**Self-driving serving robot for restaurants**

**Who needs it**
- Restaurant chains short of waiting staff. It carries dishes to the tables and brings empties back.
- The chain owns its robots. Its own technician repairs them on site.

**Carrying**
- 10 kg on any level, 40 kg in all.
- Each level at least 400 × 260 mm, with 120 mm free height, between 300 and 1,000 mm above the floor.
- Guests reach the dishes from the left and the right.
- A standing person reads and taps the order on a screen.

**Size**
- At most 430 mm wide and 1,300 mm high.
- Turns round within a 750 mm circle.
- At most 50 kg empty, for two people to lift.

**Driving, fully loaded**
- 1 m/s, ramps of 5 degrees, door strips of 5 mm.
- Stops from 1 m/s within 0.7 m on a dry, level floor, even if power fails.
- Stays put on a ramp without power, yet one person can wheel a dead robot away.
- Does not tip on a 10 degree side slope.
- Notices legs, table tops and steps ahead.
- 10 hours on a charge.

**Must fit**
- Our dock: two contacts 84 mm apart, 170 mm above the floor, 29.2 V, 5 A; infrared beacon at 288 mm.
- Start and emergency stop buttons in 22.3 mm panel holes to IEC 60947-5-1.

**Surroundings**
- Indoors, with spilt drinks and daily wiping.

**Business**
- 200 a year.
- A middle-priced product.
- Battery and drive wheels are changed with hand tools.

The designer's answer:

## What 40 kg of dishes asks

Ten kilograms a level and 40 kg in all make four levels. I budget 40 kg for the empty robot and size the drive for 43, so 83 kg rolls.

- **Ramp:** 83 × 9.81 × sin 5° = 71 N, plus 16 N rolling resistance (2 %), makes 87 N.
- **Tipping:** the base is narrow and the dishes stand high. Battery and steel go low; nearly everything above the deck is aluminium or plastic.

## Turning between chairs

| Choice | Taken | Rejected, and why |
|---|---|---|
| Drive wheels | in the middle, four casters | At the rear (x −199), the screen's corner would sweep 1,070 mm; the limit is 750 |
| Dish carrier | arch with a leg at each end | One mast takes 3 × 98 N × 0.248 m = 73 N·m at its foot, and leans with the load |
| Wheel contact | rockers | Rigid wheels lift off at a door strip. Springs set for the full ramp (87 N / 0.4 = 218 N) leave an empty robot's casters only 174 N |
| Drive | hub motors | Gearboxes add noise and a wearing part |

The base is 540 × 358 mm. The screen's corner sets the turning circle: 2 × √(325² + 104²) = 683 mm.

## Keeping the tyres on the floor

Each rocker carries a drive wheel at one end and a front caster at the other. It pivots 110 mm ahead of the drive axle. The frame stands on the two pivots and the rear casters.

With trailing casters the pivots take 67 % of a central load, and the tyres 38 % of that. Adding two 3 kg motors, 77 × 9.81 × 0.67 × 0.38 + 60 gives about 250 N on both tyres. The ramp then needs friction of about 0.35. The pivot is 126 mm high, so each newton of thrust adds 126/177 = 0.7 N of tyre load.

The rocker swings 5 degrees each way, nearly 10 mm at the tyre. An oil damper checks it. A spring plunger leaves about 1 degree free for door strips, then resists nodding.

## Torque at each drive wheel

| | N·m |
|---|---|
| Needed on the ramp, 87 N × 0.0825 m / 2 | 3.6 |
| Needed there while gaining 0.5 m/s each second | 5.3 |
| Motor, rated / peak | 5 / 12 |
| Brake | 4 |

There is no reducer. The motor's 140 rpm gives 1.2 m/s. Two 6002 bearings carry less than 125 N per wheel at rest. Two M6 screws at 5 N·m press the clamp onto the axle's flat with about 8 kN; over its 4.5 mm half width that resists 37 N·m.

The brakes close without current and hold 2 × 4 / 0.0825 = 97 N against 71 N. Two rear knobs release them through Bowden cables. The ballast called for at the end makes it 90 kg: the ramp then asks (77 + 18) × 0.0825 / 2 = 3.9 N·m a wheel, the brakes hold 97 N against 77 N, and a level stop takes 0.43 m.

## An arch over an unbroken scan

A lidar near 200 mm height sees legs. Carrying the front column on 20 mm square posts through its slot would leave two blind wedges of about 19 degrees. Instead, two C-shaped bulkheads reach over the slot from behind. It stays open for 276 degrees.

With all trays loaded on their front halves, each front leg brings about 134 N. At the throat, 134 × 237 mm over a section modulus of 3,370 mm³ gives 9 MPa, before the rise at the corner.

The arch is two bent 20 × 20 × 2 mm tubes. Shelf supports tie front to rear; 10 kg stacked at mid-span over one rail bends it with 98 N × 439 mm / 4 = 10.8 N·m, about 116 MPa (I = 1,000 mm⁴, 10.8 mm to the edge), and 5052-H32 yields near 190.

The lidar misses table tops. A camera under the tilted screen looks 16 to 74 degrees down and covers those up to about 900 mm high, and the floor from 0.3 to 3.6 m. A second camera looks out of the slot, and two cliff sensors look through the chassis.

## Making 200 a year

No piece justifies an injection mould. Folded sheet needs no tool of its own; forming tools pay only for large shells and trays.

| Pieces | Material | Process, and what it asks |
|---|---|---|
| Chassis plate, bulkheads, upper frame | S235, 2–3 mm | laser, brake; chassis dowel holes milled |
| Pivot forks, caster shoes | S235, 4 and 6 mm | laser, holes finished in a jig; forks folded |
| Pan, guards, cradle, straps, neck, camera bracket | DC01 | laser, brake; reliefs at corners |
| Base covers, deck, shelves, liner, electronics tray | 5052 | laser, brake or rolls |
| Rockers; axle clamps | 6061; 7075 | milled |
| Hoops, crossbars | 6063 | bent tube, sawn bar, welded |
| Arch covers, trays | ABS | vacuum formed, 3° draft |
| Screen housing, roof collar | PA12 | powder printed |
| Light diffusers | acrylic | laser; belt bent hot |
| Contact block; contacts | acetal; brass | milled; turned |
| Pivot pins, damper sleeves | stainless 303 | turned |

Bought: motors with brakes, sprung casters, dampers, plungers, a 25.6 V 25 Ah battery, servo drive, computer, lidar, cameras, display and buttons.

## Wires and spills

Leads cross the scan height behind the slot's rear wall. Screen leads rise in the front column, the stop lead in the rear wall. Motor leads run through the belly pan to the drive. One stop contact feeds the drive and brake relays directly, without firmware.

Foam dams ring the openings under the deck and the arch's feet, and a collar rings the roof's cable window.

## Building and repairing

1. Fit rear casters, drive, lidar and battery cradle to the chassis.
2. Join the bulkheads to the electronics tray; set them on the chassis.
3. Fit rockers, motors and front casters.
4. Slide in the battery; close the rear; fit lower nose, camera and upper frame.
5. Lower the arch with its shelves; bolt its legs to the bulkheads.
6. Add roof, screen, covers, deck and trays.

The battery leaves through the rear hatch after four M4 screws, its plugs and one strap. The axle's groove opens downward: with the robot raised, guard, pan and clamp off, and leads and release cable unhooked, a motor drops out.

## Check against the brief

| Target | Verdict |
|---|---|
| 10 kg a level, 40 kg | shelf rails and bulkheads hold by calculation; ledges and deck to be load tested |
| Level size 400 × 260 mm, free height 120 mm | met: 454 × 292 mm flat in the trays, 133 mm at the lowest level |
| Level heights, 300 to 1,000 mm | met: 363 to 892 mm |
| Reach from both sides | met: the arch is open over 471 mm on the left and right |
| Screen for a standing person | met: tilted 45 degrees, top at 1,152 mm |
| Width | met: 358 mm; 396 mm with casters turned outward and their springs fully pressed, which the wider stance takes to the full 430 |
| Height 1,300 mm, turning circle 750 mm | met: 1,152 and 683 mm |
| 50 kg | met on the estimate of 40; ballast takes up the rest, so the finished robot is to be weighed |
| 1 m/s, 5 degree ramp | torque met, though hard acceleration uphill draws on the peak, and the way down is taken at 0.5 m/s, which the buyer has yet to be asked about; grip to be tested, as an empty start at the ramp's foot needs friction of about 0.42 |
| 5 mm strip | to be tested; estimate 6 mm |
| Stop in 0.7 m | met if the tyres grip, which needs friction of 0.53 at most, 97 / (250 − 0.7 × 97): brakes alone give (97 + 16)/83 = 1.36 m/s², so 0.41 m with 0.04 s delay |
| Hold on a ramp, wheel away | met where friction reaches about 0.35, 71 / (250 − 0.7 × 71): the brakes hold 97 N against 71 N, or 77 N with ballast; a wet ramp is to be tested. With both knobs pulled, it rolls on the level for about 18 N |
| 10 degree side slope | to be tested; estimate 13 |
| Legs, table tops, steps | missed for bar tables, otherwise to be tested; the upper camera, 1,040 mm high, sees a top 460 mm ahead only below 1,040 − 460 × tan 16° = 908 mm, and the robot needs 430 mm to stop with its screen about 30 mm ahead of that camera, so a sensor that looks level must be added for bar tables |
| 10 hours | missed with a worn pack: new, it lasts 640 Wh / 62 W = 10.3 h, which is to be tested; worn to 80 %, it lasts 8.3 h, so it must grow to at least 62 × 10 / 0.8 / 25.6 = 30.3 Ah, or more if the draw with ballast and the level-looking sensor exceeds 62 W. Between the bulkheads a like pack grows 210 × (30.3 / 25 − 1) = 45 mm longer, so the front strap, the motor cables' window and the leads there must be laid out anew |
| Dock, buttons | positions and holes met; the release knobs stand 17 mm proud of the rear at 298 mm height, and the contact strip must stand out further, so the dock's room for both is to be tested |
| Spills, wiping | to be tested |
| Battery and wheel changes | met with hand tools |
| Middle price | not costed; parts and labour must be priced for 200 a year, and the buyer asked for a target figure, before release |

Weak spots that must change:

- A side push of 392 × 0.14 / 1.1 = 50 N at the roof starts to lift the empty robot. A leaning guest can topple it, so the base must widen and the wheels move out with it until the turned casters span 430 mm, and low ballast must bring it to 50 kg: 490 × 0.157 / 1.1 = 70 N. Rockers, dampers, covers and leads have to be laid out for that width. The ballast is sized last, by what the scales leave, and must not sit far back, where it would load the rear casters instead of the tyres. A push test must then show whether the arch has to come down too. The model below lacks the wider stance, the ballast, the contact strip, the larger battery and the level-looking sensor; all five hold up its release, and so does the speed for wet floors until braking tests have set it.
- Down a ramp, the brakes alone need about 1 m from 1 m/s, and 1.2 m with the ballast. Slippery floors also lengthen a stop. The technician therefore marks the ramps on the robot's map, and its computer holds it to 0.5 m/s on the way down, which at 90 kg and without rolling resistance needs 0.5² × 90 / (2 × (97 − 77)) + 0.02 = 0.58 m; braking tests must set a slower speed for wet floors, which staff choose on the screen, as the robot cannot tell.
- There is no bumper, and only the dock receiver looks straight back. The robot therefore reverses only onto its dock, at 0.1 m/s. A contact strip across its rear, standing out past the release knobs, must cut the drive through the stop circuit when it touches someone, and stay clear of the dock. Its height and reach wait for the dock's outline from the buyer, and its contacts need a place in the stop circuit's wiring.

design.py (build123d, millimetres) builds the pieces and their assembly, and ends with product, the parts list, where each made piece names the folder of its shop programs. Its other words: bodies: what moves as one, the first standing still; joins: how the copies of a body hold; joints: a tree, each at 0 in the pose drawn; stops: copies that meet at the end of a range; loops: pins that close a linkage; couples: gears, screws, belts and cables; followers: pushed along until they touch; rolls: how it runs on the floor; springs: their two ends; cables: drawn only; order: each copy with the way it comes from, and how far; show: about six seconds of the product at work; along: threaded on before the wire is fixed; carries: the load of its use; yearly: how many are made in a year; spec: the ratings, loads, sizes and flows of such a product; drives: what moves each axis; tools: tool points with their payload; harnesses: wires and cables with their ends, holds and runs, cut to length. Part 1 of 4:

FILE: design.py
"""Restaurant serving robot: two hub motors on rockers and four casters under a folded sheet base, an arch with three trays, and a tilted screen.

X points forward, Y left, Z up; the origin lies on the floor between the drive wheels.
"""
from math import cos, radians, sin, sqrt, tan

from build123d import *


# ---- Stock and holes
COVER_T, FRAME_T, PLATE_T = 1.5, 2, 3  # sheet; every inside bend radius is one thickness
SKIN_T, SKIN_DRAFT, SKIN_R = 2.5, 3, 5  # formed ABS: wall, draft, outside radius
SKIN_LEAN = tan(radians(SKIN_DRAFT))
SEAM, RELIEF = 0.3, 1.5
EDGE_BREAK = 0.3  # on the cut edges of panels that a hand meets; brushed on the flat blank
CLEAR = {3: 3.4, 4: 4.5, 5: 5.5, 6: 6.6, 8: 8.4}
CLINCH = {3: (4.2, 6.3, 1.5), 4: (5.4, 7.9, 2), 5: (6.4, 8.7, 2), 6: (8.7, 11, 4)}  # hole, body, height
STANDOFF_D = {3: 4.2, 4: 7.1}
BUTTON_HOLE, BUTTON_KEY = 22.3, (3.2, 24.1)  # IEC 60947-5-1 panel hole; its key notch: width, and size over hole and notch

# ---- Base, outside
HALF_L, HALF_W, NOSE_HALF, FACET = 270, 179, 130, 19
SLOPE = tan(radians(FACET))
CORNER_X = HALF_L - (HALF_W - NOSE_HALF) * SLOPE
CHASSIS_Z = 99
CHASSIS_TOP, SKIRT_Z = CHASSIS_Z + PLATE_T, CHASSIS_Z - COVER_T
SLOT_X, SLOT_Z0, SLOT_Z1 = 20, 193, 239
BELT_Z0, BELT_Z1, BELT_T = 333, 349.5, 5
CARRIER_INSET, CARRIER_H, CARRIER_END, CARRIER_TAB, CARRIER_TABS = 9, 15, 16, 20, (100, 47)  # tabs: x at the side, y at the ends
STRIP_W, STRIP_T = 8, 1.6  # LED strips
BASE_TOP = BELT_Z1 + FRAME_T
DECK_HALF, DECK_TOP = 232, BASE_TOP + 12
LIP, COVER_FLANGE = 8.5, 26  # returns of the covers
SIDE_SCREW_Y, SIDE_LOW_X, SIDE_TOP_X = 163, 135, (-200, 0, 200)
NOSE_TOP_SCREW, NOSE_LOW_SCREW, SLOT_SCREW_Z = (222, 102), (255, 35), 216
FLOOR_TAB, CEILING_TAB, NOSE_TAB_HALF = (100, 205), (128, 227), 10  # y and z of the noses' screws in the slot's wall
NOSE_LIFT, NOSE_DRIFT, COVER_DROP = 35, 4, 18  # the lower nose rises over the lidar to come off; the other covers drop under the light belt
DECK_FIX = (212, 118)  # two screws in front and two pins behind
LIDAR_X, LIDAR_WINDOW, LIDAR_SEAL = 218, 62, (72, 47, 2)  # the seal: outside, inside, thickness
CEILING_GAP, CEILING_LAP, CAMERA_WINDOW = 52, 8, (195, 240)  # half width of the upper nose's open way for the camera; the window's ends
BELLY_HALF, BELLY_Z, BELLY_Y, GUARD_Y = 91, 49, 117, 172
BELLY_SCREW_X, GUARD_SCREW_Y = 103, 143

# ---- Arch, outside
ROOF_Z, ARCH_HALF, ARCH_FACE = 1100, 153, 91
ARCH_R, OPENING_R = 82, 47.5
BEND_X, BEND_Z = HALF_L - ARCH_R, ROOF_Z - ARCH_R
OPENING_X = BEND_X + OPENING_R
LINER_HALF, SEAL_LEG, SEAL_SQUEEZE = ARCH_HALF - SKIN_T - 2, (2.5, 1), 0.55  # edge seals between liner and covers
RECESS_Y, RECESS_Z0, RECESS_Z1, RECESS_ANGLE, RECESS_DEPTH, RECESS_DRAFT = 106, 447, 927, 30, 8, 15
LIGHT_Y, LIGHT_Z0, LIGHT_Z1, LIGHT_ANGLE, LIGHT_W, LIGHT_LEG, LIGHT_T, LIGHT_SLOT = 113, 452, 923, 25, 10, 38, 2, 6
BUTTON_Z, BEZEL_D, BEZEL_H, RING_D, KEY_D = 947, 52, 7, 40, 32
BEZEL_POCKET, BEZEL_FLOOR = RING_D + 0.4, 3
GRILLE_Z, GRILLE_RINGS, GRILLE_PITCH, GRILLE_HOLE = 846, 4, 4.2, 2.2
TRAY_T, BOND, GASKET_T = 2.1, 0.15, 0.5  # wall of a tray, adhesive tape, seal under a button
TRAY_RIMS, TRAY_HALF, TRAY_W, TRAY_H, TRAY_FRONT_R, TRAY_REAR_R = (525, 715, 905), 233, 304, 15, 30, 10

# ---- Screen: x runs down the slope, z out of the glass, from the centre of the arch's front bend
SCREEN_TILT = 45
HEAD = Pos(BEND_X, 0, BEND_Z) * Rot(0, SCREEN_TILT, 0)
SCREEN_W, SCREEN_H, SCREEN_D, SCREEN_R, SCREEN_WALL = 208, 120, 27, 8, 2.5
GLASS_W, GLASS_H, GLASS_T = 191, 103, 1.5
LCD_SIZE, LCD_PLAY = (97, 164), 1.5  # outline of a 7 inch 1024 x 600 panel
NECK_TOP, NECK_HALF, NECK_X0, NECK_X1, SCREEN_SHIFT = 105, 50, -25, 58, 2
SCREEN = HEAD * Pos(SCREEN_SHIFT, 0, NECK_TOP)
NECK_SCREW_Y, NECK_SPACER_D, NECK_SPACER_BORE, BACK_T, BACK_RIM = 24, 24, 6, 4, 7
BACK_SCREW_X, BACK_SCREW_Y, INSERT_D, INSERT_L = (-14, 34), 39, 5, 6
ROOF_WINDOW, NECK_WINDOW, COLLAR_WINDOW = (249, 33, 80, 7), (28, 22, 44, 4), (9.5, 56, 82, 3)  # x, length, width, radius
COLLAR_WALL, COLLAR_H = 3, 8
LUG_Y, LUG_Z = 60, 8
EYE_Z, EYE_GLASS = 88.5, (64, 11)  # the head camera's dark glass in the neck's lower wall
EYE_SIZE, EYE_SCREW, EYE_THREAD = (14, 72, 22), (48, 28), 7
STOP_X, STOP_DEPTH = 180, 22  # the stop button stands on the roof, just behind the screen

# ---- Wheels
WHEEL_D, WHEEL_W, WHEEL_Y, HUB_D = 165, 45, 143, 132
AXLE_Z = WHEEL_D / 2
HUB_SCREWS = [(p.position.X, p.position.Y) for p in PolarLocations(61.5, 6).local_locations]
CASTER_X, CASTER_Y, CASTER_D, CASTER_W, CASTER_TRAIL = 199, 140, 65, 26, 22
CASTER_PLATE, CASTER_HOLES, CASTER_HEAD = 60, 48, 12
CASTER_HALF, CASTER_CROWN, CASTER_AXLE = CASTER_W / 2 + 5.5, 76, (-CASTER_TRAIL, CASTER_D / 2)
LINK_PIVOT, LINK_SWING, LINK_SEAT, LINK_SPRING = (13, 57), 9, (3, 65), (14, 26)  # the sprung link in each fork gives the wheel 6 of travel
BRAKE_D, BRAKE_Y, BRAKE_BODY = 80, 106, 11  # on the inboard side of each hub
LEVER_PIVOT, LEVER_TIP, LEVER_Y, LEVER_SWING, SHEATH_SEAT = (24, 40), 47, 112, 28, 78  # the brake's hand release; heights over the axle

# ---- Suspension
# On each side a rocker carries the drive wheel and the front caster; the frame stands on the two pivots and the rear casters.
# The tyres so bear a third of the weight with any payload, more as they pull, and the swing follows a kink of 7 degrees in the floor.
# An oil damper checks each rocker. After a free swing that a door strip needs, a preloaded plunger holds the body against nodding.
PIVOT_X, PIVOT_Z, ARM_SWING, ARM_W, ARM_Y, ARM_H = 110, 126, 5, 30, 101, 23
PIVOT_RISE, ARM_STEP_X, ARM_UNDER = PIVOT_Z - AXLE_Z, BRAKE_D / 2 + 3, PIVOT_Z - ARM_H / 2
AXLE_D, AXLE_FLAT, AXLE_END_Y, CLAMP_GAP = 15, 6, 85, 0.3
CLAMP_L, CLAMP_T, CLAMP_R, CLAMP_SCREW, CLAMP_THREAD = 48, 8, 3, 16, 14
CLAMP_W = BRAKE_Y - ARM_Y + ARM_W / 2
CLAMP_Y = BRAKE_Y - CLAMP_W / 2
PIN_D, PIN_PLAY, PIN_HEAD, PIN_FLATS, PIN_END, PIN_THREAD, PIN_RELIEF = 10, 0.04, (20, 5), 17, 6, 11, 4.7
BUSH_D, BUSH_L, BUSH_FLANGE = 12, 10, (18, 1)
FORK_T, FORK_PLAY = 4, 0.8  # the rocker's end play takes up the scatter of both bends
FORK_GAP = ARM_W + 2 * BUSH_FLANGE[1] + FORK_PLAY
FORK_SCREWS, PIVOT_PIN_L = (12, 26), FORK_GAP + 2 * FORK_T
FORK_DOWELS, DOWEL_D, DOWEL_L, DOWEL_PRESS, DOWEL_SLIP = (-24, 0), 5, 8, 4.98, 5.02  # ISO 2338; its holes in the fork and in the chassis
DOWEL_SLOT, DOWEL_PLAY = 5.04, 0.5  # each fork's rear dowel lies in a slot that points at the front one: width, and play each way
PIVOT_BAR, PIVOT_BAR_X, BAR_NUT_HOLE = (30, 224, 12), PIVOT_X + sum(FORK_SCREWS) / 2, 9.5
SHOE_T, SHOE_SCREW, SHOE_THREAD, TAIL_HALF = 6, 9, 16, 18
BUMP_D, BUMP_L, BUMP_STUD, BUMP_LEVER = 15, 8, 6, 45
PLUNGER_LEVER, PLUNGER_D, PLUNGER_L, PLUNGER_GAP, PLUNGER_STROKE, PLUNGER_SPRING = 50, 16, 52, 1, 4.1, (-50, -5)
PLUNGER_TOP = ARM_UNDER - PLUNGER_GAP - PLUNGER_STROKE
DAMPER_X, DAMPER_Y, DAMPER_L, DAMPER_EYE, DAMPER_THREAD = -8, 75, 90, (8, 15, 9.8), 11  # the eye: bore, outside, width
EYE_SLEEVE_L, EYE_SLEEVE_BORE, EYE_SLEEVE_COLLAR, EYE_SLEEVE_D = 16, 5.2, (14, 6), DAMPER_EYE[0] - 0.08

# ---- Frame
WEB_Y, RAIL_Y, RAIL_EDGE = 62, 74, 82  # bulkhead: inner face, screw line and edge of its flanges
WEB_OUT = WEB_Y + FRAME_T
WEB_END, JAW_Z, THROAT_X = 258, 140, SLOT_X - 2 * COVER_T
FOOT_SCREWS, TOP_SCREWS = (-235, -165, -30, 45, 160, 225), (-195, -70, 70, 195)
TUBE, TUBE_WALL, HOOP_R, HOOP_FOOT, HOOP_BOLTS = 20, 2, 60, 254, (268, 320)
HOOP_X = BEND_X + HOOP_R
CROSSBAR, RIVET_NUT_D, RIVET_RIM = (25, 12), 7, (10, 1)
SLEEVE_D, SLEEVE_HOLE, SLEEVE_L = 10, 10.2, TUBE - TUBE_WALL
SPACER_Z = HOOP_R + CROSSBAR[1] / 2
SPACER_L = NECK_TOP - FRAME_T - SPACER_Z
SUPPORT_HALF, SUPPORT_H, SUPPORT_SCREW, SUPPORT_PLAY = 132, 13, 24, 2
LEDGE_L, LEDGE_HALF, LEDGE_H, SUPPORT_STUD = 26, SUPPORT_HALF - 5, 33, (OPENING_X - 16, 24)
SUPPORT_TOPS = [rim - TRAY_H for rim in TRAY_RIMS]
SUPPORT_SCREWS = [top - SUPPORT_SCREW for top in SUPPORT_TOPS]
LOCATOR_X, LOCATOR_SIZE, LOCATOR_PLAY = 187, (20, 80, 6), (2, 0.5)  # play each way, along the tray and across it
BOSS_D, BOSS_Y, ROOF_BOSS_X, BOSS_PILOT = 16, 48, 150, (3.3, 18)
BOSS_L = ARCH_R - SKIN_T - OPENING_R - COVER_T
BOSS_LEVELS = (SUPPORT_SCREWS[0], SUPPORT_SCREWS[2])
SERVICE_OPENING, KERB_W = (195, 58, 203, 33), 6  # half sizes of the opening and of its bay
RISER_X, RISER_L, RISER_W, RISER_R, GROMMET_LIP = 248.5, 16, 56, 6, 2.5  # cable ways from the base, behind the liner

# ---- Electrics
BATTERY_X, BATTERY_SIZE, PAD_T, PAD_FITTED = -122, (210, 116, 150), 5, 3.5
BATTERY_PLAY, PAD_SIZE, PAD_LEVELS = 2, (24, 46), (30, 120)
CRADLE_TOP, CRADLE_WINDOWS = CHASSIS_TOP + COVER_T, ([(-48, 0), (48, 0)], 70, 64, 10)
BATTERY_PLUG, BATTERY_DATA = (-42, 125), (42, 138)  # y and height on its rear face, behind the hatch
TIE_H = 5
SOCKET_SIZES = {"XT60": (15.7, 8.4, 8), "Mini-Fit 2x5": (22.4, 9.8, 9), "JST PH 2": (6, 4.7, 4.5), "JST PH 3": (8, 4.7, 4.5), "JST PH 4": (10, 4.7, 4.5), "JST XH 2": (7.5, 5.9, 5),
                "USB-A": (12.5, 5.1, 12), "USB-C": (8.4, 2.6, 6.5)}  # width, height and depth to each plug's standard
STRAP_W, STRAP_FOOT, STRAP_HOOK, STRAP_SCREW = 50, 25, 30, (15, 14)
STRAP_X, STRAP_H = BATTERY_SIZE[0] / 2 + PAD_FITTED, BATTERY_SIZE[2] + PAD_FITTED
RACK_Z, RACK_X0, RACK_X1, RACK_SCREWS, RACK_SCREW_Z, RACK_WAY_X, RACK_WAY_L = 268, -200, 204, (-180, -35, 180), 283, -4, 32  # electronics tray
BOARD_T, BOARD_LIFT, BOARD_EDGE = 1.6, 8 - COVER_T, 4.5
POWER_X, POWER_SIZE, POWER_PEGS = -113, (160, 110), [(-50, -39.2), (-50, -26.8)]  # pegs of the main switch's header
CONTROL_X, CONTROL_SIZE = 48, (56, 100)
INTERFACE_Z, INTERFACE_SIZE = 700, (64, 70)
COMPUTER_X, COMPUTER_SIZE, COMPUTER_SCREW = 136, (96, 90, 34), (36, 51)
DRIVE_X, DRIVE_SIZE, DRIVE_SCREW, DRIVE_EARS_X = 178, (128, 84, 32), (22, 49), 152
LIDAR_SIDE, LIDAR_BODY, LIDAR_HEAD, LIDAR_SCREW = 56, 36, (44, 21), 20
LIDAR_Z = SLOT_Z0 - LIDAR_BODY
POST_D, POST_AT, POST_THREAD = 10, (19, 50), 10
POST_L = LIDAR_Z - PLATE_T - CHASSIS_TOP
CAMERA_X, CAMERA_Z, CAMERA_TILT, CAMERA_SIDE, CAMERA_W, CAMERA_SCREWS = 216, 233, 15, 25, 90, 45
CAMERA = Pos(CAMERA_X, 0, CAMERA_Z) * Rot(0, CAMERA_TILT, 0)
CAMERA_FOOT = (196, 20)
CLIFF_X, CLIFF_Y, CLIFF_SCREW, CLIFF_HOLE = 249, 108, 14, 14
HATCH_SCREWS, PANEL_Z, PANEL_SCREWS = (125, 250), 272, (284, 312)
HATCH_IN = COVER_T - HALF_L
SWITCH_AT, SWITCH_CUT, SWITCH_DEPTH, SWITCH_TAB = (-38, 304), (22, 30), 28, 7
SOCKET_AT, SOCKET_HOLE = (38, 304), 16.2
BEACON_Z, BEACON_HOLE = 288, 12.2
RELEASE_Y, RELEASE_Z, RELEASE_DEPTH, RELEASE_PULL = 108, 298, 40, 11
AERIAL_SIZE, AERIAL_LIFT = (50, 16, 3), 20
CONTACT_Z, CONTACT_Y, CONTACT_D, CONTACT_H, CONTACT_STUD = 170, 42, 20, 5, 20
BLOCK_SIZE, BLOCK_R, BLOCK_SCREW_Y = (116, 32, 6), 4, 20


# ---- Tools of the trade
UP = (Align.CENTER, Align.CENTER, Align.MIN)
DOWN = (Align.CENTER, Align.CENTER, Align.MAX)
SIDES = (1, -1)
AHEAD, BEHIND, LEFT, RIGHT, ABOVE, BELOW = (1, 0, 0), (-1, 0, 0), (0, 1, 0), (0, -1, 0), (0, 0, 1), (0, 0, -1)


def pair(x, y):
    return [(x, y), (x, -y)]


def four(x, y, about=(0, 0)):
    return [(about[0] + i * x, about[1] + j * y) for i in SIDES for j in SIDES]


def board_holes(size):
    return four(size[0] / 2 - BOARD_EDGE, size[1] / 2 - BOARD_EDGE)


def level(z):
    return Plane.XY.offset(z)


def across(x):
    """The plane at x; its coordinates are y and z."""
    return Plane.YZ.offset(x)


def along(y):
    """The plane at y; its coordinates are x and z, and it faces -Y."""
    return Plane.XZ.offset(-y)


def outline(corners):
    """A polygon; a corner's third number is its radius."""
    with BuildSketch() as sketch:
        turning = sum(a[0] * b[1] - a[1] * b[0] for a, b in zip(corners, [*corners[1:], corners[0]]))
        Polygon(*[c[:2] for c in corners][::1 if turning > 0 else -1], align=None)
        for corner in corners:
            if len(corner) > 2:
                fillet(sketch.vertices().sort_by_distance((*corner[:2], 0))[0], corner[2])
    return sketch.sketch


def folded(points, t):
    """The section of a bent sheet that lies to the left of a line through the points."""
    line = [Vector(*p) for p in points]
    lefts = [Vector(a.Y - b.Y, b.X - a.X).normalized() for a, b in zip(line, line[1:])]
    near, far = [], []
    for point, before, after in zip(line, [lefts[0], *lefts], [*lefts, lefts[-1]]):
        other = point + (before + after) * (t / (1 + before.dot(after)))
        turn = before.cross(after).Z
        radii = [(), ()] if abs(turn) < 1e-6 else [(2 * t,), (t,)][::1 if turn > 0 else -1]
        near.append((point.X, point.Y, *radii[0]))
        far.append((other.X, other.Y, *radii[1]))
    return outline(near + far[::-1])


def block(xs, ys, zs, mode=Mode.ADD):
    """A box between two values on each axis."""
    with Locations(tuple(sum(span) / 2 for span in (xs, ys, zs))):
        Box(*(abs(span[1] - span[0]) for span in (xs, ys, zs)), mode=mode)


def notch(xs, ys, zs):
    block(xs, ys, zs, Mode.SUBTRACT)


def holes(plane, spots, d, depth=4):
    """Holes that reach depth to both sides of the plane."""
    with Locations(*[plane.location * Pos(*spot) for spot in spots]):
        Cylinder(d / 2, 2 * depth, mode=Mode.SUBTRACT)


def windows(plane, spots, length, width, radius, depth=4):
    with BuildSketch(plane) as sketch:
        with Locations(*spots):
            RectangleRounded(length, width, radius)
    extrude(sketch.sketch, depth, both=True, mode=Mode.SUBTRACT)


def slots(plane, spots, d, play, depth=4):
    """Holes that give a screw so much play each way along the plane's x."""
    with BuildSketch(plane) as sketch:
        with Locations(*spots):
            SlotCenterToCenter(2 * play, d)
    extrude(sketch.sketch, depth, both=True, mode=Mode.SUBTRACT)


def break_edges(panel):
    """Chamfers the outline and the windows of a sheet piece on both its sides; screw holes stay square."""
    owners = {}
    for face in panel.faces():
        for edge in face.edges():
            owners.setdefault(edge, []).append(face)
    smooth = {edge for edge, both in owners.items() if both[0].normal_at(edge @ 0.5).dot(both[-1].normal_at(edge @ 0.5)) > 0.999}
    sides = list(panel.faces().sort_by(SortBy.AREA)[-2:])
    for face in sides:  # each side runs on over its bends
        sides += [other for edge in face.edges() if edge in smooth for other in owners[edge] if other not in sides]
    chamfer([edge for face in sides for edge in face.edges() if edge not in smooth and not edge.is_closed], EDGE_BREAK)


def turned(profile, mode=Mode.ADD):
    """Revolves (radius, z) corners about Z."""
    revolve(Plane.XZ * outline(profile), Axis.Z, mode=mode)


def ring(bore, d, z0, z1, mode=Mode.ADD):
    turned([(bore / 2, z0), (d / 2, z0), (d / 2, z1), (bore / 2, z1)], mode)


def socket(kind, at, out, row=LEFT):
    """A socket of a bought unit: its kind, and its mouth as a plane."""
    return kind, Plane(at, row, out)


def cut_sockets(sockets):
    for kind, mouth in sockets.values():
        with Locations(mouth):
            if kind == "SMA":
                Cylinder(3.2, 4, align=DOWN, mode=Mode.SUBTRACT)
            else:
                Box(*SOCKET_SIZES[kind], align=DOWN, mode=Mode.SUBTRACT)
            if kind == "XT60":
                with Locations((-3.6, 0, -0.5), (3.6, 0, -0.5)):
                    Cylinder(2.1, SOCKET_SIZES[kind][2], align=DOWN)


def base_corners(inset=0):
    """The plan of the base, anticlockwise from the rear."""
    nose = (HALF_L - inset, NOSE_HALF - inset * tan(radians(FACET / 2)))
    side = (CORNER_X - inset * tan(radians(45 - FACET / 2)), HALF_W - inset)
    right = [(-nose[0], -nose[1]), (-side[0], -side[1]), (side[0], -side[1]), (nose[0], -nose[1])]
    return right + [(x, -y) for x, y in right[::-1]]


# ---- Base covers
def make_right_cover(brushed=True):
    """Side of the base with its two corner facets and the lidar slot."""
    flange_end, bend_zone = CORNER_X - 6, 2 * COVER_T + 1
    inner = COVER_FLANGE - HALF_W
    with BuildPart() as cover:
        extrude(level(SKIRT_Z) * folded(base_corners()[:4], COVER_T), BELT_Z0 - SKIRT_Z)
        for zs in ((SKIRT_Z, SKIRT_Z + bend_zone), (BELT_Z0 - bend_zone, BELT_Z0)):
            notch((-flange_end - RELIEF, flange_end + RELIEF), (-HALF_W, 0), zs)
        extrude(across(0) * folded([(inner, BELT_Z0), (-HALF_W, BELT_Z0), (-HALF_W, SKIRT_Z), (inner, SKIRT_Z)], COVER_T), flange_end, both=True)
        for s in SIDES:  # room for the casters and the wheel guard
            notch((s * (SIDE_LOW_X + 15), s * flange_end), (LIP - HALF_W, 0), (SKIRT_Z, CHASSIS_Z))
        for xs in ((15 - SIDE_LOW_X, SIDE_LOW_X - 15), (SIDE_LOW_X + 15, flange_end)):
            notch(xs, (-GUARD_Y - 0.5, 0), (SKIRT_Z, CHASSIS_Z))
        notch((SLOT_X, HALF_L + 1), (-HALF_W, 0), (SLOT_Z0, SLOT_Z1))
        holes(level(SKIRT_Z), [(s * SIDE_LOW_X, -SIDE_SCREW_Y) for s in SIDES], CLEAR[4])
        holes(level(BELT_Z0), [(x, -SIDE_SCREW_Y) for x in SIDE_TOP_X], STANDOFF_D[4])
        if brushed:
            break_edges(cover)
    return cover.part


def make_left_cover(brushed=True):
    return mirror(make_right_cover(brushed), Plane.XZ)


def slot_sheet(z, tab):
    """Floor or ceiling of the lidar slot, between the side covers, with two tabs that are screwed to the slot's wall."""
    (side_x, side_y), (tab_y, tab_z) = base_corners(COVER_T + SEAM)[5], tab
    front, wall = HALF_L - 2 * COVER_T - 1, SLOT_X - COVER_T
    half = [(front, side_y - (front - side_x) / SLOPE), (side_x, side_y, 2), (wall + SEAM, side_y)]
    extrude(level(z) * outline(half + [(c[0], -c[1], *c[2:]) for c in half[::-1]]), COVER_T)
    section = [(wall, tab_z + 8), (wall, z), (wall + 10, z)] if tab_z > z else [(SLOT_X, tab_z - 8), (SLOT_X, z), (wall + 10, z)]
    for y in (tab_y, -tab_y):
        notch((wall, wall + 2 * COVER_T + 1), (y - NOSE_TAB_HALF - RELIEF, y + NOSE_TAB_HALF + RELIEF), (z, z + COVER_T))
        extrude(along(y) * folded(section, COVER_T), NOSE_TAB_HALF, both=True)
        holes(across(wall), [(y, tab_z)], CLEAR[4])


def make_slot_wall():
    """Rear wall of the lidar slot; it stays on the bulkheads when a nose is taken off. Its tongue lies on the upper nose and closes the camera's way."""
    side_y, top, root, half = HALF_W - COVER_T - SEAM, SLOT_Z1 + COVER_T, CEILING_GAP - 2, CEILING_GAP + CEILING_LAP
    with BuildPart() as wall:
        block((THROAT_X, THROAT_X + COVER_T), (-side_y, side_y), (SLOT_Z0 - COVER_T, top))
        notch((THROAT_X, SLOT_X), (-root - RELIEF, root + RELIEF), (SLOT_Z1 - 1, top))
        extrude(along(0) * folded([(CAMERA_WINDOW[0], top + COVER_T), (THROAT_X, top + COVER_T), (THROAT_X, SLOT_Z0)], COVER_T), root, both=True)
        block((SLOT_X + 5, CAMERA_WINDOW[0]), (-half, half), (top, top + COVER_T))
        holes(across(THROAT_X), [(s * RAIL_Y, SLOT_SCREW_Z) for s in SIDES], CLEAR[4])
        holes(across(THROAT_X), TAB_BOLTS, CLINCH[4][0])
    return wall.part


def make_lower_nose(brushed=True):
    """Front of the skirt and floor of the lidar slot."""
    with BuildPart() as nose:
        slot_sheet(SLOT_Z0 - COVER_T, FLOOR_TAB)
        extrude(along(0) * folded([(HALF_L, SKIRT_Z), (HALF_L, SLOT_Z0), (LIDAR_X, SLOT_Z0)], COVER_T), NOSE_HALF - 1, both=True)
        windows(level(SLOT_Z0), [(LIDAR_X, 0)], LIDAR_WINDOW, LIDAR_WINDOW, 2)
        if brushed:
            break_edges(nose)
    return nose.part


def make_lidar_seal():
    """A rubber frame, bonded over the gap between the slot's floor and the lidar; it is renewed when the lower nose comes off."""
    outer, inner, t = LIDAR_SEAL
    with BuildPart() as seal:
        with BuildSketch():
            RectangleRounded(outer, outer, 3)
            RectangleRounded(inner, inner, 3, mode=Mode.SUBTRACT)
        extrude(amount=t)
    return seal.part


def make_nose_angle():
    """Spot welded behind the lower nose; screwed to the chassis from below."""
    x = HALF_L - COVER_T
    with BuildPart() as angle:
        extrude(along(0) * folded([(x - 22, CHASSIS_TOP), (x, CHASSIS_TOP), (x, CHASSIS_TOP + 28)], COVER_T), NOSE_LOW_SCREW[1] + 15, both=True)
        holes(level(CHASSIS_TOP), pair(*NOSE_LOW_SCREW), CLINCH[4][0])
    return angle.part


def make_upper_nose(brushed=True):
    """Front above the lidar slot, with the slot's ceiling; it hangs by two ears that reach under the deck."""
    inner, ear = NOSE_TOP_SCREW[0] - 9, NOSE_TOP_SCREW[1] - 8
    with BuildPart() as nose:
        slot_sheet(SLOT_Z1, CEILING_TAB)
        extrude(along(0) * folded([(LIDAR_X, SLOT_Z1), (HALF_L, SLOT_Z1), (HALF_L, BELT_Z0), (inner, BELT_Z0)], COVER_T), NOSE_HALF - 1, both=True)
        notch((inner, HALF_L - LIP), (-ear, ear), (BELT_Z0 - COVER_T, BELT_Z0))
        windows(level(SLOT_Z1), [(0, 0)], 2 * CAMERA_WINDOW[1], 2 * CEILING_GAP, 3)  # open to the rear, so that it slides off past the camera
        holes(level(BELT_Z0), pair(*NOSE_TOP_SCREW), STANDOFF_D[4])
        if brushed:
            break_edges(nose)
    return nose.part


def make_service_hatch(brushed=True):
    # The battery's door in the rear of the base, with the dock contacts
    face = across(-HALF_L)
    with BuildPart() as hatch:
        extrude(along(0) * folded([(-HALF_L, PANEL_Z - 2 * SEAM), (-HALF_L, SKIRT_Z), (LIP - HALF_L, SKIRT_Z)], COVER_T), NOSE_HALF - 1, both=True)
        holes(face, [(s * RAIL_Y, z) for s in SIDES for z in HATCH_SCREWS], CLEAR[4])
        holes(face, [(s * CONTACT_Y, CONTACT_Z) for s in SIDES], CONTACT_D + 6)
        holes(face, [(s * BLOCK_SCREW_Y, CONTACT_Z) for s in SIDES], CLEAR[3])
        if brushed:
            break_edges(hatch)
    return hatch.part


def make_switch_panel(brushed=True):
    # It stays in place above the hatch, with main switch, charge socket, dock receiver and the brakes' release knobs
    face = across(-HALF_L)
    with BuildPart() as panel:
        extrude(along(0) * folded([(LIP - HALF_L, BELT_Z0), (-HALF_L, BELT_Z0), (-HALF_L, PANEL_Z)], COVER_T), NOSE_HALF - 1, both=True)
        holes(face, [(s * RAIL_Y, z) for s in SIDES for z in PANEL_SCREWS], CLEAR[4])
        holes(face, [SOCKET_AT], SOCKET_HOLE)
        holes(face, [(0, BEACON_Z), *((s * RELEASE_Y, RELEASE_Z) for s in SIDES)], BEACON_HOLE)
        if brushed:
            break_edges(panel)
        windows(face, [SWITCH_AT], *SWITCH_CUT, 0.5)  # its edges stay square for the switch's snaps
    return panel.part


def make_belt_diffuser():
    """An opal strip, bent hot round the base; its ends meet at the rear."""
    with BuildPart() as belt:
        extrude(level(BELT_Z0) * folded([(-HALF_L, -1), *base_corners(), (-HALF_L, 1)], BELT_T), BELT_Z1 - BELT_Z0)
    return belt.part


def make_belt_carrier():
    # Half of a rim behind the diffuser, bonded under the upper frame by its tabs; the LED strip sticks on it and shines outward
    x, y, (tab_x, tab_y) = HALF_L - CARRIER_INSET, HALF_W - CARRIER_INSET, CARRIER_TABS
    foot = BELT_Z1 - CARRIER_H
    with BuildPart() as carrier:
        extrude(level(foot) * folded([(x, CARRIER_END), *base_corners(CARRIER_INSET)[4:], (-x, CARRIER_END)], COVER_T), CARRIER_H - 2 * COVER_T - 1)
        for plane, face in ((across(tab_x), y), (along(tab_y), x)):
            tab = extrude(plane * folded([(face, foot), (face, BELT_Z1), (face - CARRIER_TAB, BELT_Z1)], COVER_T), CARRIER_TAB / 2, both=True)
            mirror(tab, Plane.YZ)
    return carrier.part


def make_deck(brushed=True):
    """The lowest carrying level: a shallow pan, upside down."""
    corner, ear = 2 * FRAME_T + 1, DECK_HALF - FRAME_T - SEAM
    with BuildPart() as deck:
        extrude(across(0) * folded([(HALF_W, BASE_TOP), (HALF_W, DECK_TOP), (-HALF_W, DECK_TOP), (-HALF_W, BASE_TOP)], FRAME_T), DECK_HALF - corner, both=True)
        extrude(along(0) * folded([(DECK_HALF, BASE_TOP), (DECK_HALF, DECK_TOP), (-DECK_HALF, DECK_TOP), (-DECK_HALF, BASE_TOP)], FRAME_T), HALF_W - corner, both=True)
        for s in SIDES:  # the flanges run on to close the corners
            block((-ear, ear), (s * HALF_W, s * (HALF_W - FRAME_T)), (BASE_TOP, DECK_TOP - corner))
            block((s * DECK_HALF, s * (DECK_HALF - FRAME_T)), (FRAME_T - HALF_W, HALF_W - FRAME_T), (BASE_TOP, DECK_TOP - corner))
        holes(level(DECK_TOP), pair(*DECK_FIX), CLEAR[4])
        if brushed:
            break_edges(deck)
    return deck.part


def make_belly_pan(brushed=True):
    """Closes the underside between the drive wheels."""
    x, foot, z = BELLY_HALF, BELLY_SCREW_X + 8, SKIRT_Z
    with BuildPart() as pan:
        extrude(along(0) * folded([(-foot, z), (-x, z), (-x, BELLY_Z), (x, BELLY_Z), (x, z), (foot, z)], COVER_T), BELLY_Y - SEAM, both=True)
        holes(level(z), four(BELLY_SCREW_X, RAIL_Y), CLEAR[5])
        windows(level(BELLY_Z), [(12 * k, 0) for k in range(-4, 5)], 4, 80, 1.9)  # air for the drive
        windows(level(BELLY_Z), pair(0, BELLY_Y), BRAKE_D, 2 * (BELLY_Y - BRAKE_Y + 4), 4)  # room for the brakes
        if brushed:
            break_edges(pan)
    return pan.part


def make_wheel_guard(brushed=True):
    x, top, tab = BELLY_HALF, CHASSIS_Z - 2 * COVER_T - 1, 16
    with BuildPart() as guard:
        extrude(level(BELLY_Z) * folded([(x, BELLY_Y), (x, GUARD_Y), (-x, GUARD_Y), (-x, BELLY_Y)], COVER_T), top - BELLY_Z)
        foot = extrude(along(GUARD_SCREW_Y) * folded([(x, top - 10), (x, SKIRT_Z), (BELLY_SCREW_X + 8, SKIRT_Z)], COVER_T), tab, both=True)
        mirror(foot, Plane.YZ)
        holes(level(SKIRT_Z), [(s * BELLY_SCREW_X, GUARD_SCREW_Y) for s in SIDES], CLEAR[4])
        if brushed:
            break_edges(guard)
    return guard.part


# ---- Arch covers
# The arch is three formed shells, with a seam at the foot of each bend
def arch_section(inset=0, sunk=0):
    """The faceted section of the arch, outward from the centre of its bends (x) and across (y). inset: inside the skin; sunk: in the recesses."""
    lean, top = SKIN_LEAN, ARCH_R - sunk - inset
    crease = ARCH_FACE - inset * tan(radians(FACET / 2))
    root = ARCH_HALF - inset + OPENING_R * lean
    shoulder = (top - (root - crease) * SLOPE) / (1 - lean * SLOPE)
    half = [(top, crease, SKIN_R - inset), (shoulder, root - shoulder * lean, SKIN_R - inset), (0, root)]
    return outline(half + [(c[0], -c[1], *c[2:]) for c in half[::-1]])


def column_body(inset=0, recessed=True, run_out=-SEAM):
    """The column as a solid: its outside, or with inset the room under the skin."""
    foot, height = level(BASE_TOP - run_out).shift_origin((BEND_X, 0, BASE_TOP - run_out)), BEND_Z - BASE_TOP + 2 * run_out
    reach, rise = 80, tan(radians(RECESS_ANGLE))
    y, grow = RECESS_Y - inset, inset * tan(radians(45 - RECESS_ANGLE / 2))
    with BuildPart() as body:
        extrude(foot * arch_section(inset), height)
        if recessed:
            low, high = RECESS_Z0 - grow, RECESS_Z1 + grow
            for s in SIDES:
                corners = [(s * y, low), (s * (y + reach), low - reach * rise), (s * (y + reach), high + reach * rise), (s * y, high)]
                extrude(Plane((HALF_L, 0, 0), (0, -1, 0), (-1, 0, 0)) * outline(corners), 40, taper=RECESS_DRAFT, mode=Mode.SUBTRACT)
            extrude(foot * arch_section(inset, RECESS_DEPTH), height)
    return body.part


def grille_holes():
    spots = [(0, GRILLE_Z)]
    for k in range(1, GRILLE_RINGS + 1):
        spots += [(p.position.X, GRILLE_Z + p.position.Y) for p in PolarLocations(k * GRILLE_PITCH, 6 * k).local_locations]
    return spots


def light_plane(side):
    """The floor of a recess at the middle of its light; x runs toward the rim."""
    x = HALF_L - RECESS_DEPTH - (LIGHT_Y - ARCH_FACE) * SLOPE
    c, s = cos(radians(FACET)), sin(radians(FACET))
    return Plane((x, side * LIGHT_Y, (LIGHT_Z0 + LIGHT_Z1) / 2), (-s, side * c, 0), (c, side * s, 0))


def light_slot(side):
    """The middle line of the slot that lets the light through to a diffuser."""
    half, leg = (LIGHT_Z1 - LIGHT_Z0) / 2 - 3, LIGHT_LEG - LIGHT_W - 2
    rise = leg * tan(radians(LIGHT_ANGLE))
    line = [(LIGHT_W / 2 + leg, -half - rise), (LIGHT_W / 2, -half), (LIGHT_W / 2, half), (LIGHT_W / 2 + leg, half + rise)]
    return [light_plane(side).from_local_coords(p) for p in line]


def make_column_cover():
    face = across(HALF_L)
    with BuildPart() as cover:
        add(column_body())
        long_edges = cover.edges().filter_by_position(Axis.Z, RECESS_Z0 + 30, RECESS_Z1 - 30)
        fillet(long_edges.filter_by_position(Axis.X, HALF_L - RECESS_DEPTH, HALF_L - RECESS_DEPTH / 2), SKIN_T)  # rims of the recesses
        add(column_body(SKIN_T), mode=Mode.SUBTRACT)
        split(bisect_by=across(OPENING_X))
        holes(face, [(0, BUTTON_Z)], BUTTON_HOLE)
        holes(face, grille_holes(), GRILLE_HOLE)
        with BuildSketch(face):
            for s in SIDES:
                for a, b in zip(light_slot(s), light_slot(s)[1:]):
                    SlotCenterPoint(((a.Y + b.Y) / 2, (a.Z + b.Z) / 2), (b.Y, b.Z), LIGHT_SLOT)
        extrude(amount=OPENING_X - HALF_L, mode=Mode.SUBTRACT)
    return cover.part


def make_rear_cover():
    """Drawn facing +X, like the column."""
    with BuildPart() as cover:
        add(column_body(recessed=False))
        add(column_body(SKIN_T, recessed=False), mode=Mode.SUBTRACT)
        split(bisect_by=across(OPENING_X))
    return cover.part


def roof_body(inset=0):
    """The roof with both bends as a solid; z = 0 is the centre of the bends."""
    with BuildPart() as body:
        extrude(Plane((0, 0, 0), (0, 0, 1), (1, 0, 0)) * arch_section(inset), BEND_X)
        revolve(Pos(BEND_X, 0, 0) * arch_section(inset), Axis((BEND_X, 0, 0), (0, -1, 0)), 90)
        mirror(about=Plane.YZ)
    return body.part


def make_roof_cover():
    with BuildPart() as roof:
        add(roof_body())
        add(roof_body(SKIN_T), mode=Mode.SUBTRACT)
        with BuildSketch(along(0)):
            SlotCenterToCenter(2 * BEND_X, 2 * OPENING_R)
        extrude(amount=HALF_W, both=True, mode=Mode.SUBTRACT)
        windows(level(0), [(ROOF_WINDOW[0], 0)], *ROOF_WINDOW[1:], depth=ARCH_R)  # under the neck
        holes(level(ARCH_R), [(STOP_X, 0)], BUTTON_HOLE)
        key = BUTTON_KEY[1] - BUTTON_HOLE / 2
        windows(level(ARCH_R), [(STOP_X - key / 2, 0)], key, BUTTON_KEY[0], 1.5)
    return roof.part


def make_roof_collar():
    # An upstand round the roof's window, bedded in sealant inside the neck: what runs under the neck goes round it and out below
    x, length, width, radius = COLLAR_WINDOW
    with BuildPart() as collar:
        with BuildSketch():
            with Locations((x, 0)):
                RectangleRounded(length + 2 * COLLAR_WALL, width + 2 * COLLAR_WALL, radius + COLLAR_WALL)
                RectangleRounded(length, width, radius, mode=Mode.SUBTRACT)
        extrude(amount=NECK_TOP)
        with BuildSketch(along(0)):
            Circle(ARCH_R + COLLAR_H)
            Circle(ARCH_R, mode=Mode.SUBTRACT)
        extrude(amount=NECK_HALF, both=True, mode=Mode.INTERSECT)
    return collar.part


def make_arch_seal():
    # A sponge channel on each edge of the liner, drawn free; the covers' rims squeeze its back by 25%
    leg, t = SEAL_LEG
    with BuildPart() as seal:
        for y, grow, mode in ((ARCH_HALF - SKIN_T + SEAL_SQUEEZE, t, Mode.ADD), (LINER_HALF, 0, Mode.SUBTRACT)):
            with BuildSketch(along(y)):
                with Locations((0, BEND_Z / 2)):
                    for r, cut in ((OPENING_R + COVER_T + grow, Mode.ADD), (OPENING_R - grow, Mode.SUBTRACT)):
                        RectangleRounded(2 * (BEND_X + r), BEND_Z + 2 * r, r, mode=cut)
            extrude(amount=y - LINER_HALF + leg, mode=mode)
        split(bisect_by=level(BASE_TOP + PAD_T))
    return seal.part


def make_arch_liner():
    """The inner skin of column, roof and rear wall; it lies on the rims of the hoops' rivet nuts, and its feet press into the riser seals."""
    with BuildPart() as liner:
        with BuildSketch(along(0)):
            with Locations((0, BEND_Z / 2)):
                for r, mode in ((OPENING_R + COVER_T, Mode.ADD), (OPENING_R, Mode.SUBTRACT)):
                    RectangleRounded(2 * (BEND_X + r), BEND_Z + 2 * r, r, mode=mode)
        extrude(amount=LINER_HALF, both=True)
        split(bisect_by=level(BASE_TOP + PAD_FITTED))
        holes(across(0), [(s * RAIL_Y, z) for s in SIDES for z in SUPPORT_SCREWS], CLEAR[6], HALF_L)
        holes(across(0), [(s * BOSS_Y, z) for s in SIDES for z in BOSS_LEVELS], CLEAR[5], HALF_L)
        holes(level(BEND_Z + OPENING_R), four(ROOF_BOSS_X, BOSS_Y), 5)
        holes(across(OPENING_X), [(y, INTERFACE_Z + x) for x, y in board_holes(INTERFACE_SIZE)], STANDOFF_D[3])
    return liner.part


def make_column_diffuser():
    """The bracket-shaped light, bonded over its slot."""
    half, rise = (LIGHT_Z1 - LIGHT_Z0) / 2, tan(radians(LIGHT_ANGLE))
    inner = half - LIGHT_W / cos(radians(LIGHT_ANGLE))
    top = [(0, half), (LIGHT_LEG, half + LIGHT_LEG * rise), (LIGHT_LEG, inner + LIGHT_LEG * rise), (LIGHT_W, inner + LIGHT_W * rise, 1)]
    with BuildPart() as diffuser:
        extrude(outline(top + [(c[0], -c[1], *c[2:]) for c in top[::-1]]), LIGHT_T)
    return diffuser.part


def make_button_bezel():
    r, pocket, hole = BEZEL_D / 2, BEZEL_POCKET / 2, BUTTON_HOLE / 2
    with BuildPart() as bezel:
        turned([(hole, 0), (r, 0), (r, BEZEL_H - 1), (r - 1, BEZEL_H), (pocket, BEZEL_H), (pocket, BEZEL_FLOOR), (hole, BEZEL_FLOOR)])
    return bezel.part


def tray_body(inset=0, height=TRAY_H):
    """A tray as a solid on z = 0: its outside, or with inset its hollow."""
    less = inset + (TRAY_H - inset) * SKIN_LEAN
    x, y = TRAY_HALF - less, TRAY_W / 2 - less
    front, rear = TRAY_FRONT_R - less, TRAY_REAR_R - less
    with BuildPart() as body:
        plan = outline([(x, -y, front), (x, y, front), (-x, y, rear), (-x, -y, rear)])
        extrude(level(inset) * plan, height - inset)
        draft(body.faces().filter_by(Axis.Z, reverse=True), level(inset), -SKIN_DRAFT)
        fillet(body.faces().sort_by(Axis.Z)[0].edges(), SKIN_R - inset)
    return body.part


def make_tray():
    with BuildPart() as tray:
        add(tray_body())
        add(tray_body(TRAY_T), mode=Mode.SUBTRACT)
    return tray.part


# ---- Screen
BACK_SCREWS = [spot for x in BACK_SCREW_X for spot in pair(x, BACK_SCREW_Y)]


def make_screen_neck():
    """A folded box whose cheeks follow the bend of the roof."""
    corner, seat = 2 * FRAME_T + 1, ARCH_R + SEAM
    ends = [sqrt(seat**2 - (abs(x) - FRAME_T) ** 2) for x in (NECK_X0, NECK_X1)]
    with BuildPart() as neck:
        cheeks = [(NECK_HALF, ends[1]), (NECK_HALF, NECK_TOP), (-NECK_HALF, NECK_TOP), (-NECK_HALF, ends[1])]
        extrude(across(NECK_X0 + corner) * folded(cheeks, FRAME_T), NECK_X1 - NECK_X0 - 2 * corner)
        for s in SIDES:
            block((NECK_X0 + FRAME_T + SEAM, NECK_X1 - FRAME_T - SEAM), (s * NECK_HALF, s * (NECK_HALF - FRAME_T)), (ends[1], NECK_TOP - corner))
        holes(along(0), [(0, 0)], 2 * seat, NECK_HALF)
        walls = [(NECK_X1, ends[1]), (NECK_X1, NECK_TOP), (NECK_X0, NECK_TOP), (NECK_X0, ends[0])]
        extrude(along(0) * folded(walls, FRAME_T), NECK_HALF - corner, both=True)
        for xs, end in zip(((NECK_X0, NECK_X0 + FRAME_T), (NECK_X1 - FRAME_T, NECK_X1)), ends):
            block(xs, (FRAME_T - NECK_HALF, NECK_HALF - FRAME_T), (end, NECK_TOP - corner))
        holes(level(NECK_TOP), pair(0, NECK_SCREW_Y), CLEAR[5])
        holes(level(NECK_TOP), BACK_SCREWS, CLEAR[4])
        windows(level(NECK_TOP), [(NECK_WINDOW[0], 0)], NECK_WINDOW[1] + 4, NECK_WINDOW[2] + 4, 6)
        holes(level(NECK_TOP), pair(*EYE_SCREW), CLEAR[3])
        windows(across(NECK_X1), [(0, EYE_Z)], *(size + 2 * SEAM for size in EYE_GLASS), 2 + SEAM)
    return neck.part

def make_screen_bezel():
    """Frame and walls of the screen; the glass is bonded on its ledge."""
    ledge, inside = SCREEN_D - GLASS_T, SCREEN_H / 2 - SCREEN_WALL
    with BuildPart() as bezel:
        with BuildSketch():
            RectangleRounded(SCREEN_H, SCREEN_W, SCREEN_R)
        extrude(amount=SCREEN_D)
        fillet(bezel.edges().group_by(Axis.Z)[-1] + bezel.edges().group_by(Axis.Z)[0], 1)
        windows(level(0), [(0, 0)], 2 * inside, SCREEN_W - 2 * SCREEN_WALL, SCREEN_R - SCREEN_WALL, ledge - 2)
        windows(level(SCREEN_D), [(0, 0)], GLASS_H + 1, GLASS_W + 1, 4.5, GLASS_T)
        windows(level(ledge), [(0, 0)], *(size + LCD_PLAY for size in LCD_SIZE), 1)
        for s in SIDES:  # ribs that seat on the back's rim, and grooves for its catches
            for x in (-48, 0, 48):
                block((x - 2, x + 2), (s * (SCREEN_W / 2 - SCREEN_WALL - 3), s * (SCREEN_W / 2 - SCREEN_WALL)), (BACK_RIM, ledge - 2))
            notch((inside, inside + 0.9), (s * LUG_Y - 7, s * LUG_Y + 7), (13.8, 18))
        holes(across(-SCREEN_H / 2), [(s * LUG_Y, LUG_Z) for s in SIDES], CLEAR[3])
    return bezel.part


def make_screen_back():
    # Four brass inserts bear on the neck. Two catches below and two screw lugs above hold the bezel
    edge, x = SCREEN_H / 2 - SCREEN_WALL - 0.2, NECK_WINDOW[0] - SCREEN_SHIFT
    width, radius = SCREEN_W - 2 * SCREEN_WALL - 0.6, SCREEN_R - SCREEN_WALL
    with BuildPart() as back:
        with BuildSketch():
            RectangleRounded(2 * edge, width, radius)
        extrude(amount=BACK_RIM)
        windows(level(BACK_RIM), [(0, 0)], 2 * edge - 4, width - 4, radius - 2, BACK_RIM - BACK_T)
        with BuildSketch():
            with Locations((x, 0)):
                RectangleRounded(NECK_WINDOW[1] + 3.4, NECK_WINDOW[2] + 3.4, 5.7)
        extrude(amount=-FRAME_T - 1)  # a collar locates the back and keeps the cables off the steel
        windows(level(0), [(x, 0)], *NECK_WINDOW[1:])
        for s in SIDES:
            notch((edge - 2, edge), (s * LUG_Y - 8, s * LUG_Y + 8), (BACK_T, BACK_RIM))
            catch = [(edge - 1.5, BACK_T), (edge, BACK_T), (edge, 14), (edge + 0.8, 14), (edge + 0.8, 14.6), (edge - 0.3, 17.5), (edge - 1.5, 17.5)]
            extrude(along(s * LUG_Y) * outline(catch), 6, both=True)
            block((-edge - 0.2, 11 - edge), (s * LUG_Y - 5, s * LUG_Y + 5), (0, LUG_Z + 4))
        holes(across(-edge), [(s * LUG_Y, LUG_Z) for s in SIDES], 2.3, 12)
        holes(level(0), pair(-SCREEN_SHIFT, NECK_SCREW_Y), 12)  # round the neck's bolts, which clamp metal only
        with Locations((-SCREEN_SHIFT, 0)), Locations(*BACK_SCREWS):
            Cylinder(INSERT_D + 0.5, INSERT_L + 4, align=UP)
            Cylinder(INSERT_D / 2, INSERT_L + 2, align=UP, mode=Mode.SUBTRACT)
        holes(level(0), pair(EYE_SCREW[0] - SCREEN_SHIFT, EYE_SCREW[1]), 7, 2.2)  # over the head camera's screws
    return back.part


def make_head_camera():
    """Looks out of the neck, 16 to 74 degrees below level: it sees a table's edge from 1.1 m, and the floor from 0.3 to 3.6 m ahead."""
    (length, width, height), face, top = EYE_SIZE, NECK_X1 - FRAME_T, NECK_TOP - FRAME_T
    with BuildPart() as camera:
        extrude(along(0) * outline([(face - length, top - height), (face, top - height), (face, top, FRAME_T + 1), (face - length, top)]), width / 2, both=True)
        with BuildSketch(across(face)):
            with Locations((0, EYE_Z)):
                RectangleRounded(*EYE_GLASS, 2)
        extrude(amount=FRAME_T)
        holes(level(top), pair(*EYE_SCREW), 3, EYE_THREAD)
    return camera.part


DISPLAY_SOCKETS = {name: socket(kind, (NECK_WINDOW[0] - SCREEN_SHIFT, y, -14), BELOW) for name, kind, y in (("supply", "JST PH 4", -8), ("data", "USB-C", 10))}


def make_touch_display():
    """Cover glass, panel and its processor board; the glass's face is z = 0."""
    with BuildPart() as display:
        with BuildSketch():
            RectangleRounded(GLASS_H, GLASS_W, 4)
        extrude(amount=-GLASS_T)
        Box(*LCD_SIZE, 6, align=DOWN)
        block((-30, 40), (-50, 50), (-9, -6))
        with Locations(*[mouth for _, mouth in DISPLAY_SOCKETS.values()]):
            Box(13, 7, 5, align=DOWN)
        cut_sockets(DISPLAY_SOCKETS)
    return display.part


# ---- Casters: a bought unit, its wheel on a sprung link
def make_caster_plate():
    with BuildPart() as plate:
        with BuildSketch():
            RectangleRounded(CASTER_PLATE, CASTER_PLATE, 6)
        extrude(amount=-2.5)
        turned([(0, -2.5), (23, -2.5), (23, -CASTER_HEAD, 2), (0, -CASTER_HEAD)])
        holes(level(0), four(CASTER_HOLES / 2, CASTER_HOLES / 2), 6.5)
    return plate.part


def make_caster_fork():
    """Drawn about the swivel axis, on the floor, with the wheel trailing toward -X. The slots round the axle end the link's travel."""
    top, half, arm = CHASSIS_Z - CASTER_HEAD - 0.1, CASTER_HALF, Vector(CASTER_AXLE) - Vector(LINK_PIVOT)
    travel = Edge.make_three_point_arc(*(Vector(LINK_PIVOT) + arm.rotate(Axis.Z, -share * LINK_SWING) for share in (0, 0.5, 1)))
    with BuildPart() as fork:
        leg = [(-43, top, 16), (-43, 21, 5), (-14, 21, 8), (24, 60, 14), (24, top, 4)]
        extrude(along(0) * outline(leg), half, both=True)
        notch((-50, 30), (2.5 - half, half - 2.5), (0, CASTER_CROWN))
        ring(0, 48, top - 7, top)
        with BuildSketch(along(0)):
            SlotArc(travel, 8.1)
        extrude(amount=half, both=True, mode=Mode.SUBTRACT)
        with Locations(along(0).location * Pos(*LINK_PIVOT)):
            Cylinder(2.5, 2 * half)
    return fork.part


def make_caster_link():
    """Two cheeks, a bridge under the spring, and the wheel's axle bolt."""
    (x, seat), length, half = LINK_SEAT, LINK_SPRING[0], CASTER_HALF - 2.7
    with BuildPart() as link:
        extrude(along(0) * outline([(-22, 23, 6), (18, 54, 4), (18, seat, 3), (x - length / 2, seat), (-31, 33, 6)]), half, both=True)
        notch((-40, 30), (2 - half, half - 2), (0, seat - 2.5))
        holes(along(0), [LINK_PIVOT], 5.1, half)
        with Locations(along(0).location * Pos(*CASTER_AXLE)):
            Cylinder(4, 2 * CASTER_HALF + 1)
        with BuildSketch(along(-CASTER_HALF - 0.3), along(CASTER_HALF + 4.3)):
            with Locations(CASTER_AXLE):
                RegularPolygon(6, 6)
        extrude(amount=4)
    return link.part


def make_caster_spring():
    """A polyurethane block, preloaded to 130 N at the wheel; 310 N at the end of the travel."""
    return make_slab(*LINK_SPRING, CASTER_CROWN - LINK_SEAT[1])


def make_caster_wheel():
    r, half = CASTER_D / 2, CASTER_W / 2
    side = [(4.05, half + 0.6), (9, half + 0.6), (9, half - 2), (19, half - 2), (20, half), (r, half, 11)]
    with BuildPart() as wheel:
        turned(side + [(c[0], -c[1], *c[2:]) for c in side[::-1]])
    return wheel.part


# ---- Hub motor: a bought unit, drawn with its inside; z runs outboard from the middle of the tyre
def make_motor_tyre():
    r, half = WHEEL_D / 2, WHEEL_W / 2
    with BuildPart() as tyre:
        turned([(HUB_D / 2, -half), (r, -half, 7), (r, half, 7), (HUB_D / 2, half)])
    return tyre.part


def make_motor_drum():
    with BuildPart() as drum:
        turned([(0, 21), (HUB_D / 2, 21), (HUB_D / 2, -18), (57, -18), (57, 11), (54, 11), (54, 17), (20, 17), (20, 9), (16, 9), (16, 18), (13.5, 18), (13.5, 19), (0, 19)])
        holes(level(-18), HUB_SCREWS, 3, 9)
    return drum.part


def make_motor_cover():
    with BuildPart() as cover:
        turned([(8, -22), (HUB_D / 2 - 0.2, -22), (HUB_D / 2 - 0.2, -18), (56.95, -18), (56.95, -16.5), (56.5, -16), (54, -16), (54, -18),
                (20, -18), (20, -10), (16, -10), (16, -19), (13.5, -19), (13.5, -20), (8, -20)])
        holes(level(-20), HUB_SCREWS, CLEAR[3])
    return cover.part


def make_motor_rotor():
    """Back iron lined with 30 magnets."""
    with BuildPart() as rotor:
        ring(106, 114, -11, 11)
        with PolarLocations(51.6, 30):
            Box(3.2, 9, 22)
    return rotor.part


def stator_teeth():
    with BuildSketch() as teeth:
        with PolarLocations(40, 27):
            Rectangle(16, 4)
    return teeth.sketch


def make_motor_stator():
    """27 laminated teeth on a web that is pressed onto the axle."""
    with BuildPart() as stator:
        turned([(9, -6), (14, -6), (14, -2), (25, -2), (25, -10), (33, -10), (33, 10), (25, 10), (25, 2), (14, 2), (14, 7), (9, 7)])
        extrude(stator_teeth(), 10, both=True)
        with PolarLocations(48.2, 27):
            Box(2, 8.5, 20)
    return stator.part


def make_motor_winding():
    with BuildPart() as winding:
        ring(69, 93, -14, 14)
        extrude(stator_teeth(), 10, both=True, mode=Mode.SUBTRACT)
    return winding.part


def make_motor_sensor_board():
    """Three Hall sensors and the encoder's read head."""
    with BuildPart() as board:
        ring(46, 66, -11.6, -10)
        with Locations((0, 0, -11.6)), PolarLocations(28, 4, angular_range=160):
            Box(4, 4, 0.9, align=DOWN)
    return board.part


def make_motor_axle():
    end = AXLE_END_Y - WHEEL_Y
    r = AXLE_D / 2
    with BuildPart() as axle:
        turned([(4, end), (r - 0.5, end), (r, end + 0.5), (r, -10), (9, -10), (9, 9), (r, 9), (r, 17.5), (r - 0.5, 18), (0, 18), (0, -5), (4, -5)])
        notch((-r, r), (AXLE_FLAT, r), (end, BRAKE_Y + BRAKE_BODY - WHEEL_Y))
        notch((-3, 3), (-10, 0), (-9.5, -6.5))  # the leads enter the bore here
    return axle.part


def make_motor_brake():
    """Keyed on the axle's flat: springs clamp the disc between armature and end plate, until the coil or the hand release's cam pulls the armature off."""
    back = BRAKE_Y - WHEEL_Y
    face = back + BRAKE_BODY
    with BuildPart() as brake:
        ring(AXLE_D, BRAKE_D, back, face - 0.1)
        block((-AXLE_D / 2, AXLE_D / 2), (AXLE_FLAT, AXLE_D / 2 + 1), (back, face - 0.1))
        ring(24, BRAKE_D, face + 2.1, face + 3.6)
        with Locations((0, 0, face + 1)), PolarLocations(BRAKE_D / 2 - 3.5, 3):
            Cylinder(2.5, 3)
        (x, up), seat = LEVER_PIVOT, SHEATH_SEAT
        extrude(level(back + 1) * outline([(-6, -30), (-6, -seat), (6, -seat), (x + 6, -up - 4, 4), (x + 6, -20)]), 3)  # bracket for lever and sheath
        block((-6, 6), (-seat, 6 - seat), (back + 1, face - 1))
        holes(along(3 - seat), [(0, LEVER_Y - WHEEL_Y)], 2)
        with Locations((x, -up, back + 1)):
            Cylinder(2.5, 8, align=UP)
    return brake.part


def make_motor_brake_lever():
    """Turns the cam of the hand release; the brake's springs bring it back."""
    x, up = LEVER_PIVOT
    with BuildPart() as lever:
        with BuildSketch(level(LEVER_Y - WHEEL_Y)):
            SlotCenterPoint((x / 2, -(up + LEVER_TIP) / 2), (x, -up), 8)
            for spot, d in (((x, -up), 5.1), ((0, -LEVER_TIP), 3)):
                with Locations(spot):
                    Circle(d / 2, mode=Mode.SUBTRACT)
        extrude(amount=1.8, both=True)
    return lever.part


def make_motor_brake_disc():
    """The lined disc, on a hub of the motor's cover."""
    face = BRAKE_Y + BRAKE_BODY - WHEEL_Y
    with BuildPart() as disc:
        turned([(8, face), (33, face), (33, face + 2), (11, face + 2), (11, face + 4), (8, face + 4)])
    return disc.part


def make_ring(bore, d, height):
    with BuildPart() as piece:
        ring(bore, d, 0, height)
    return piece.part
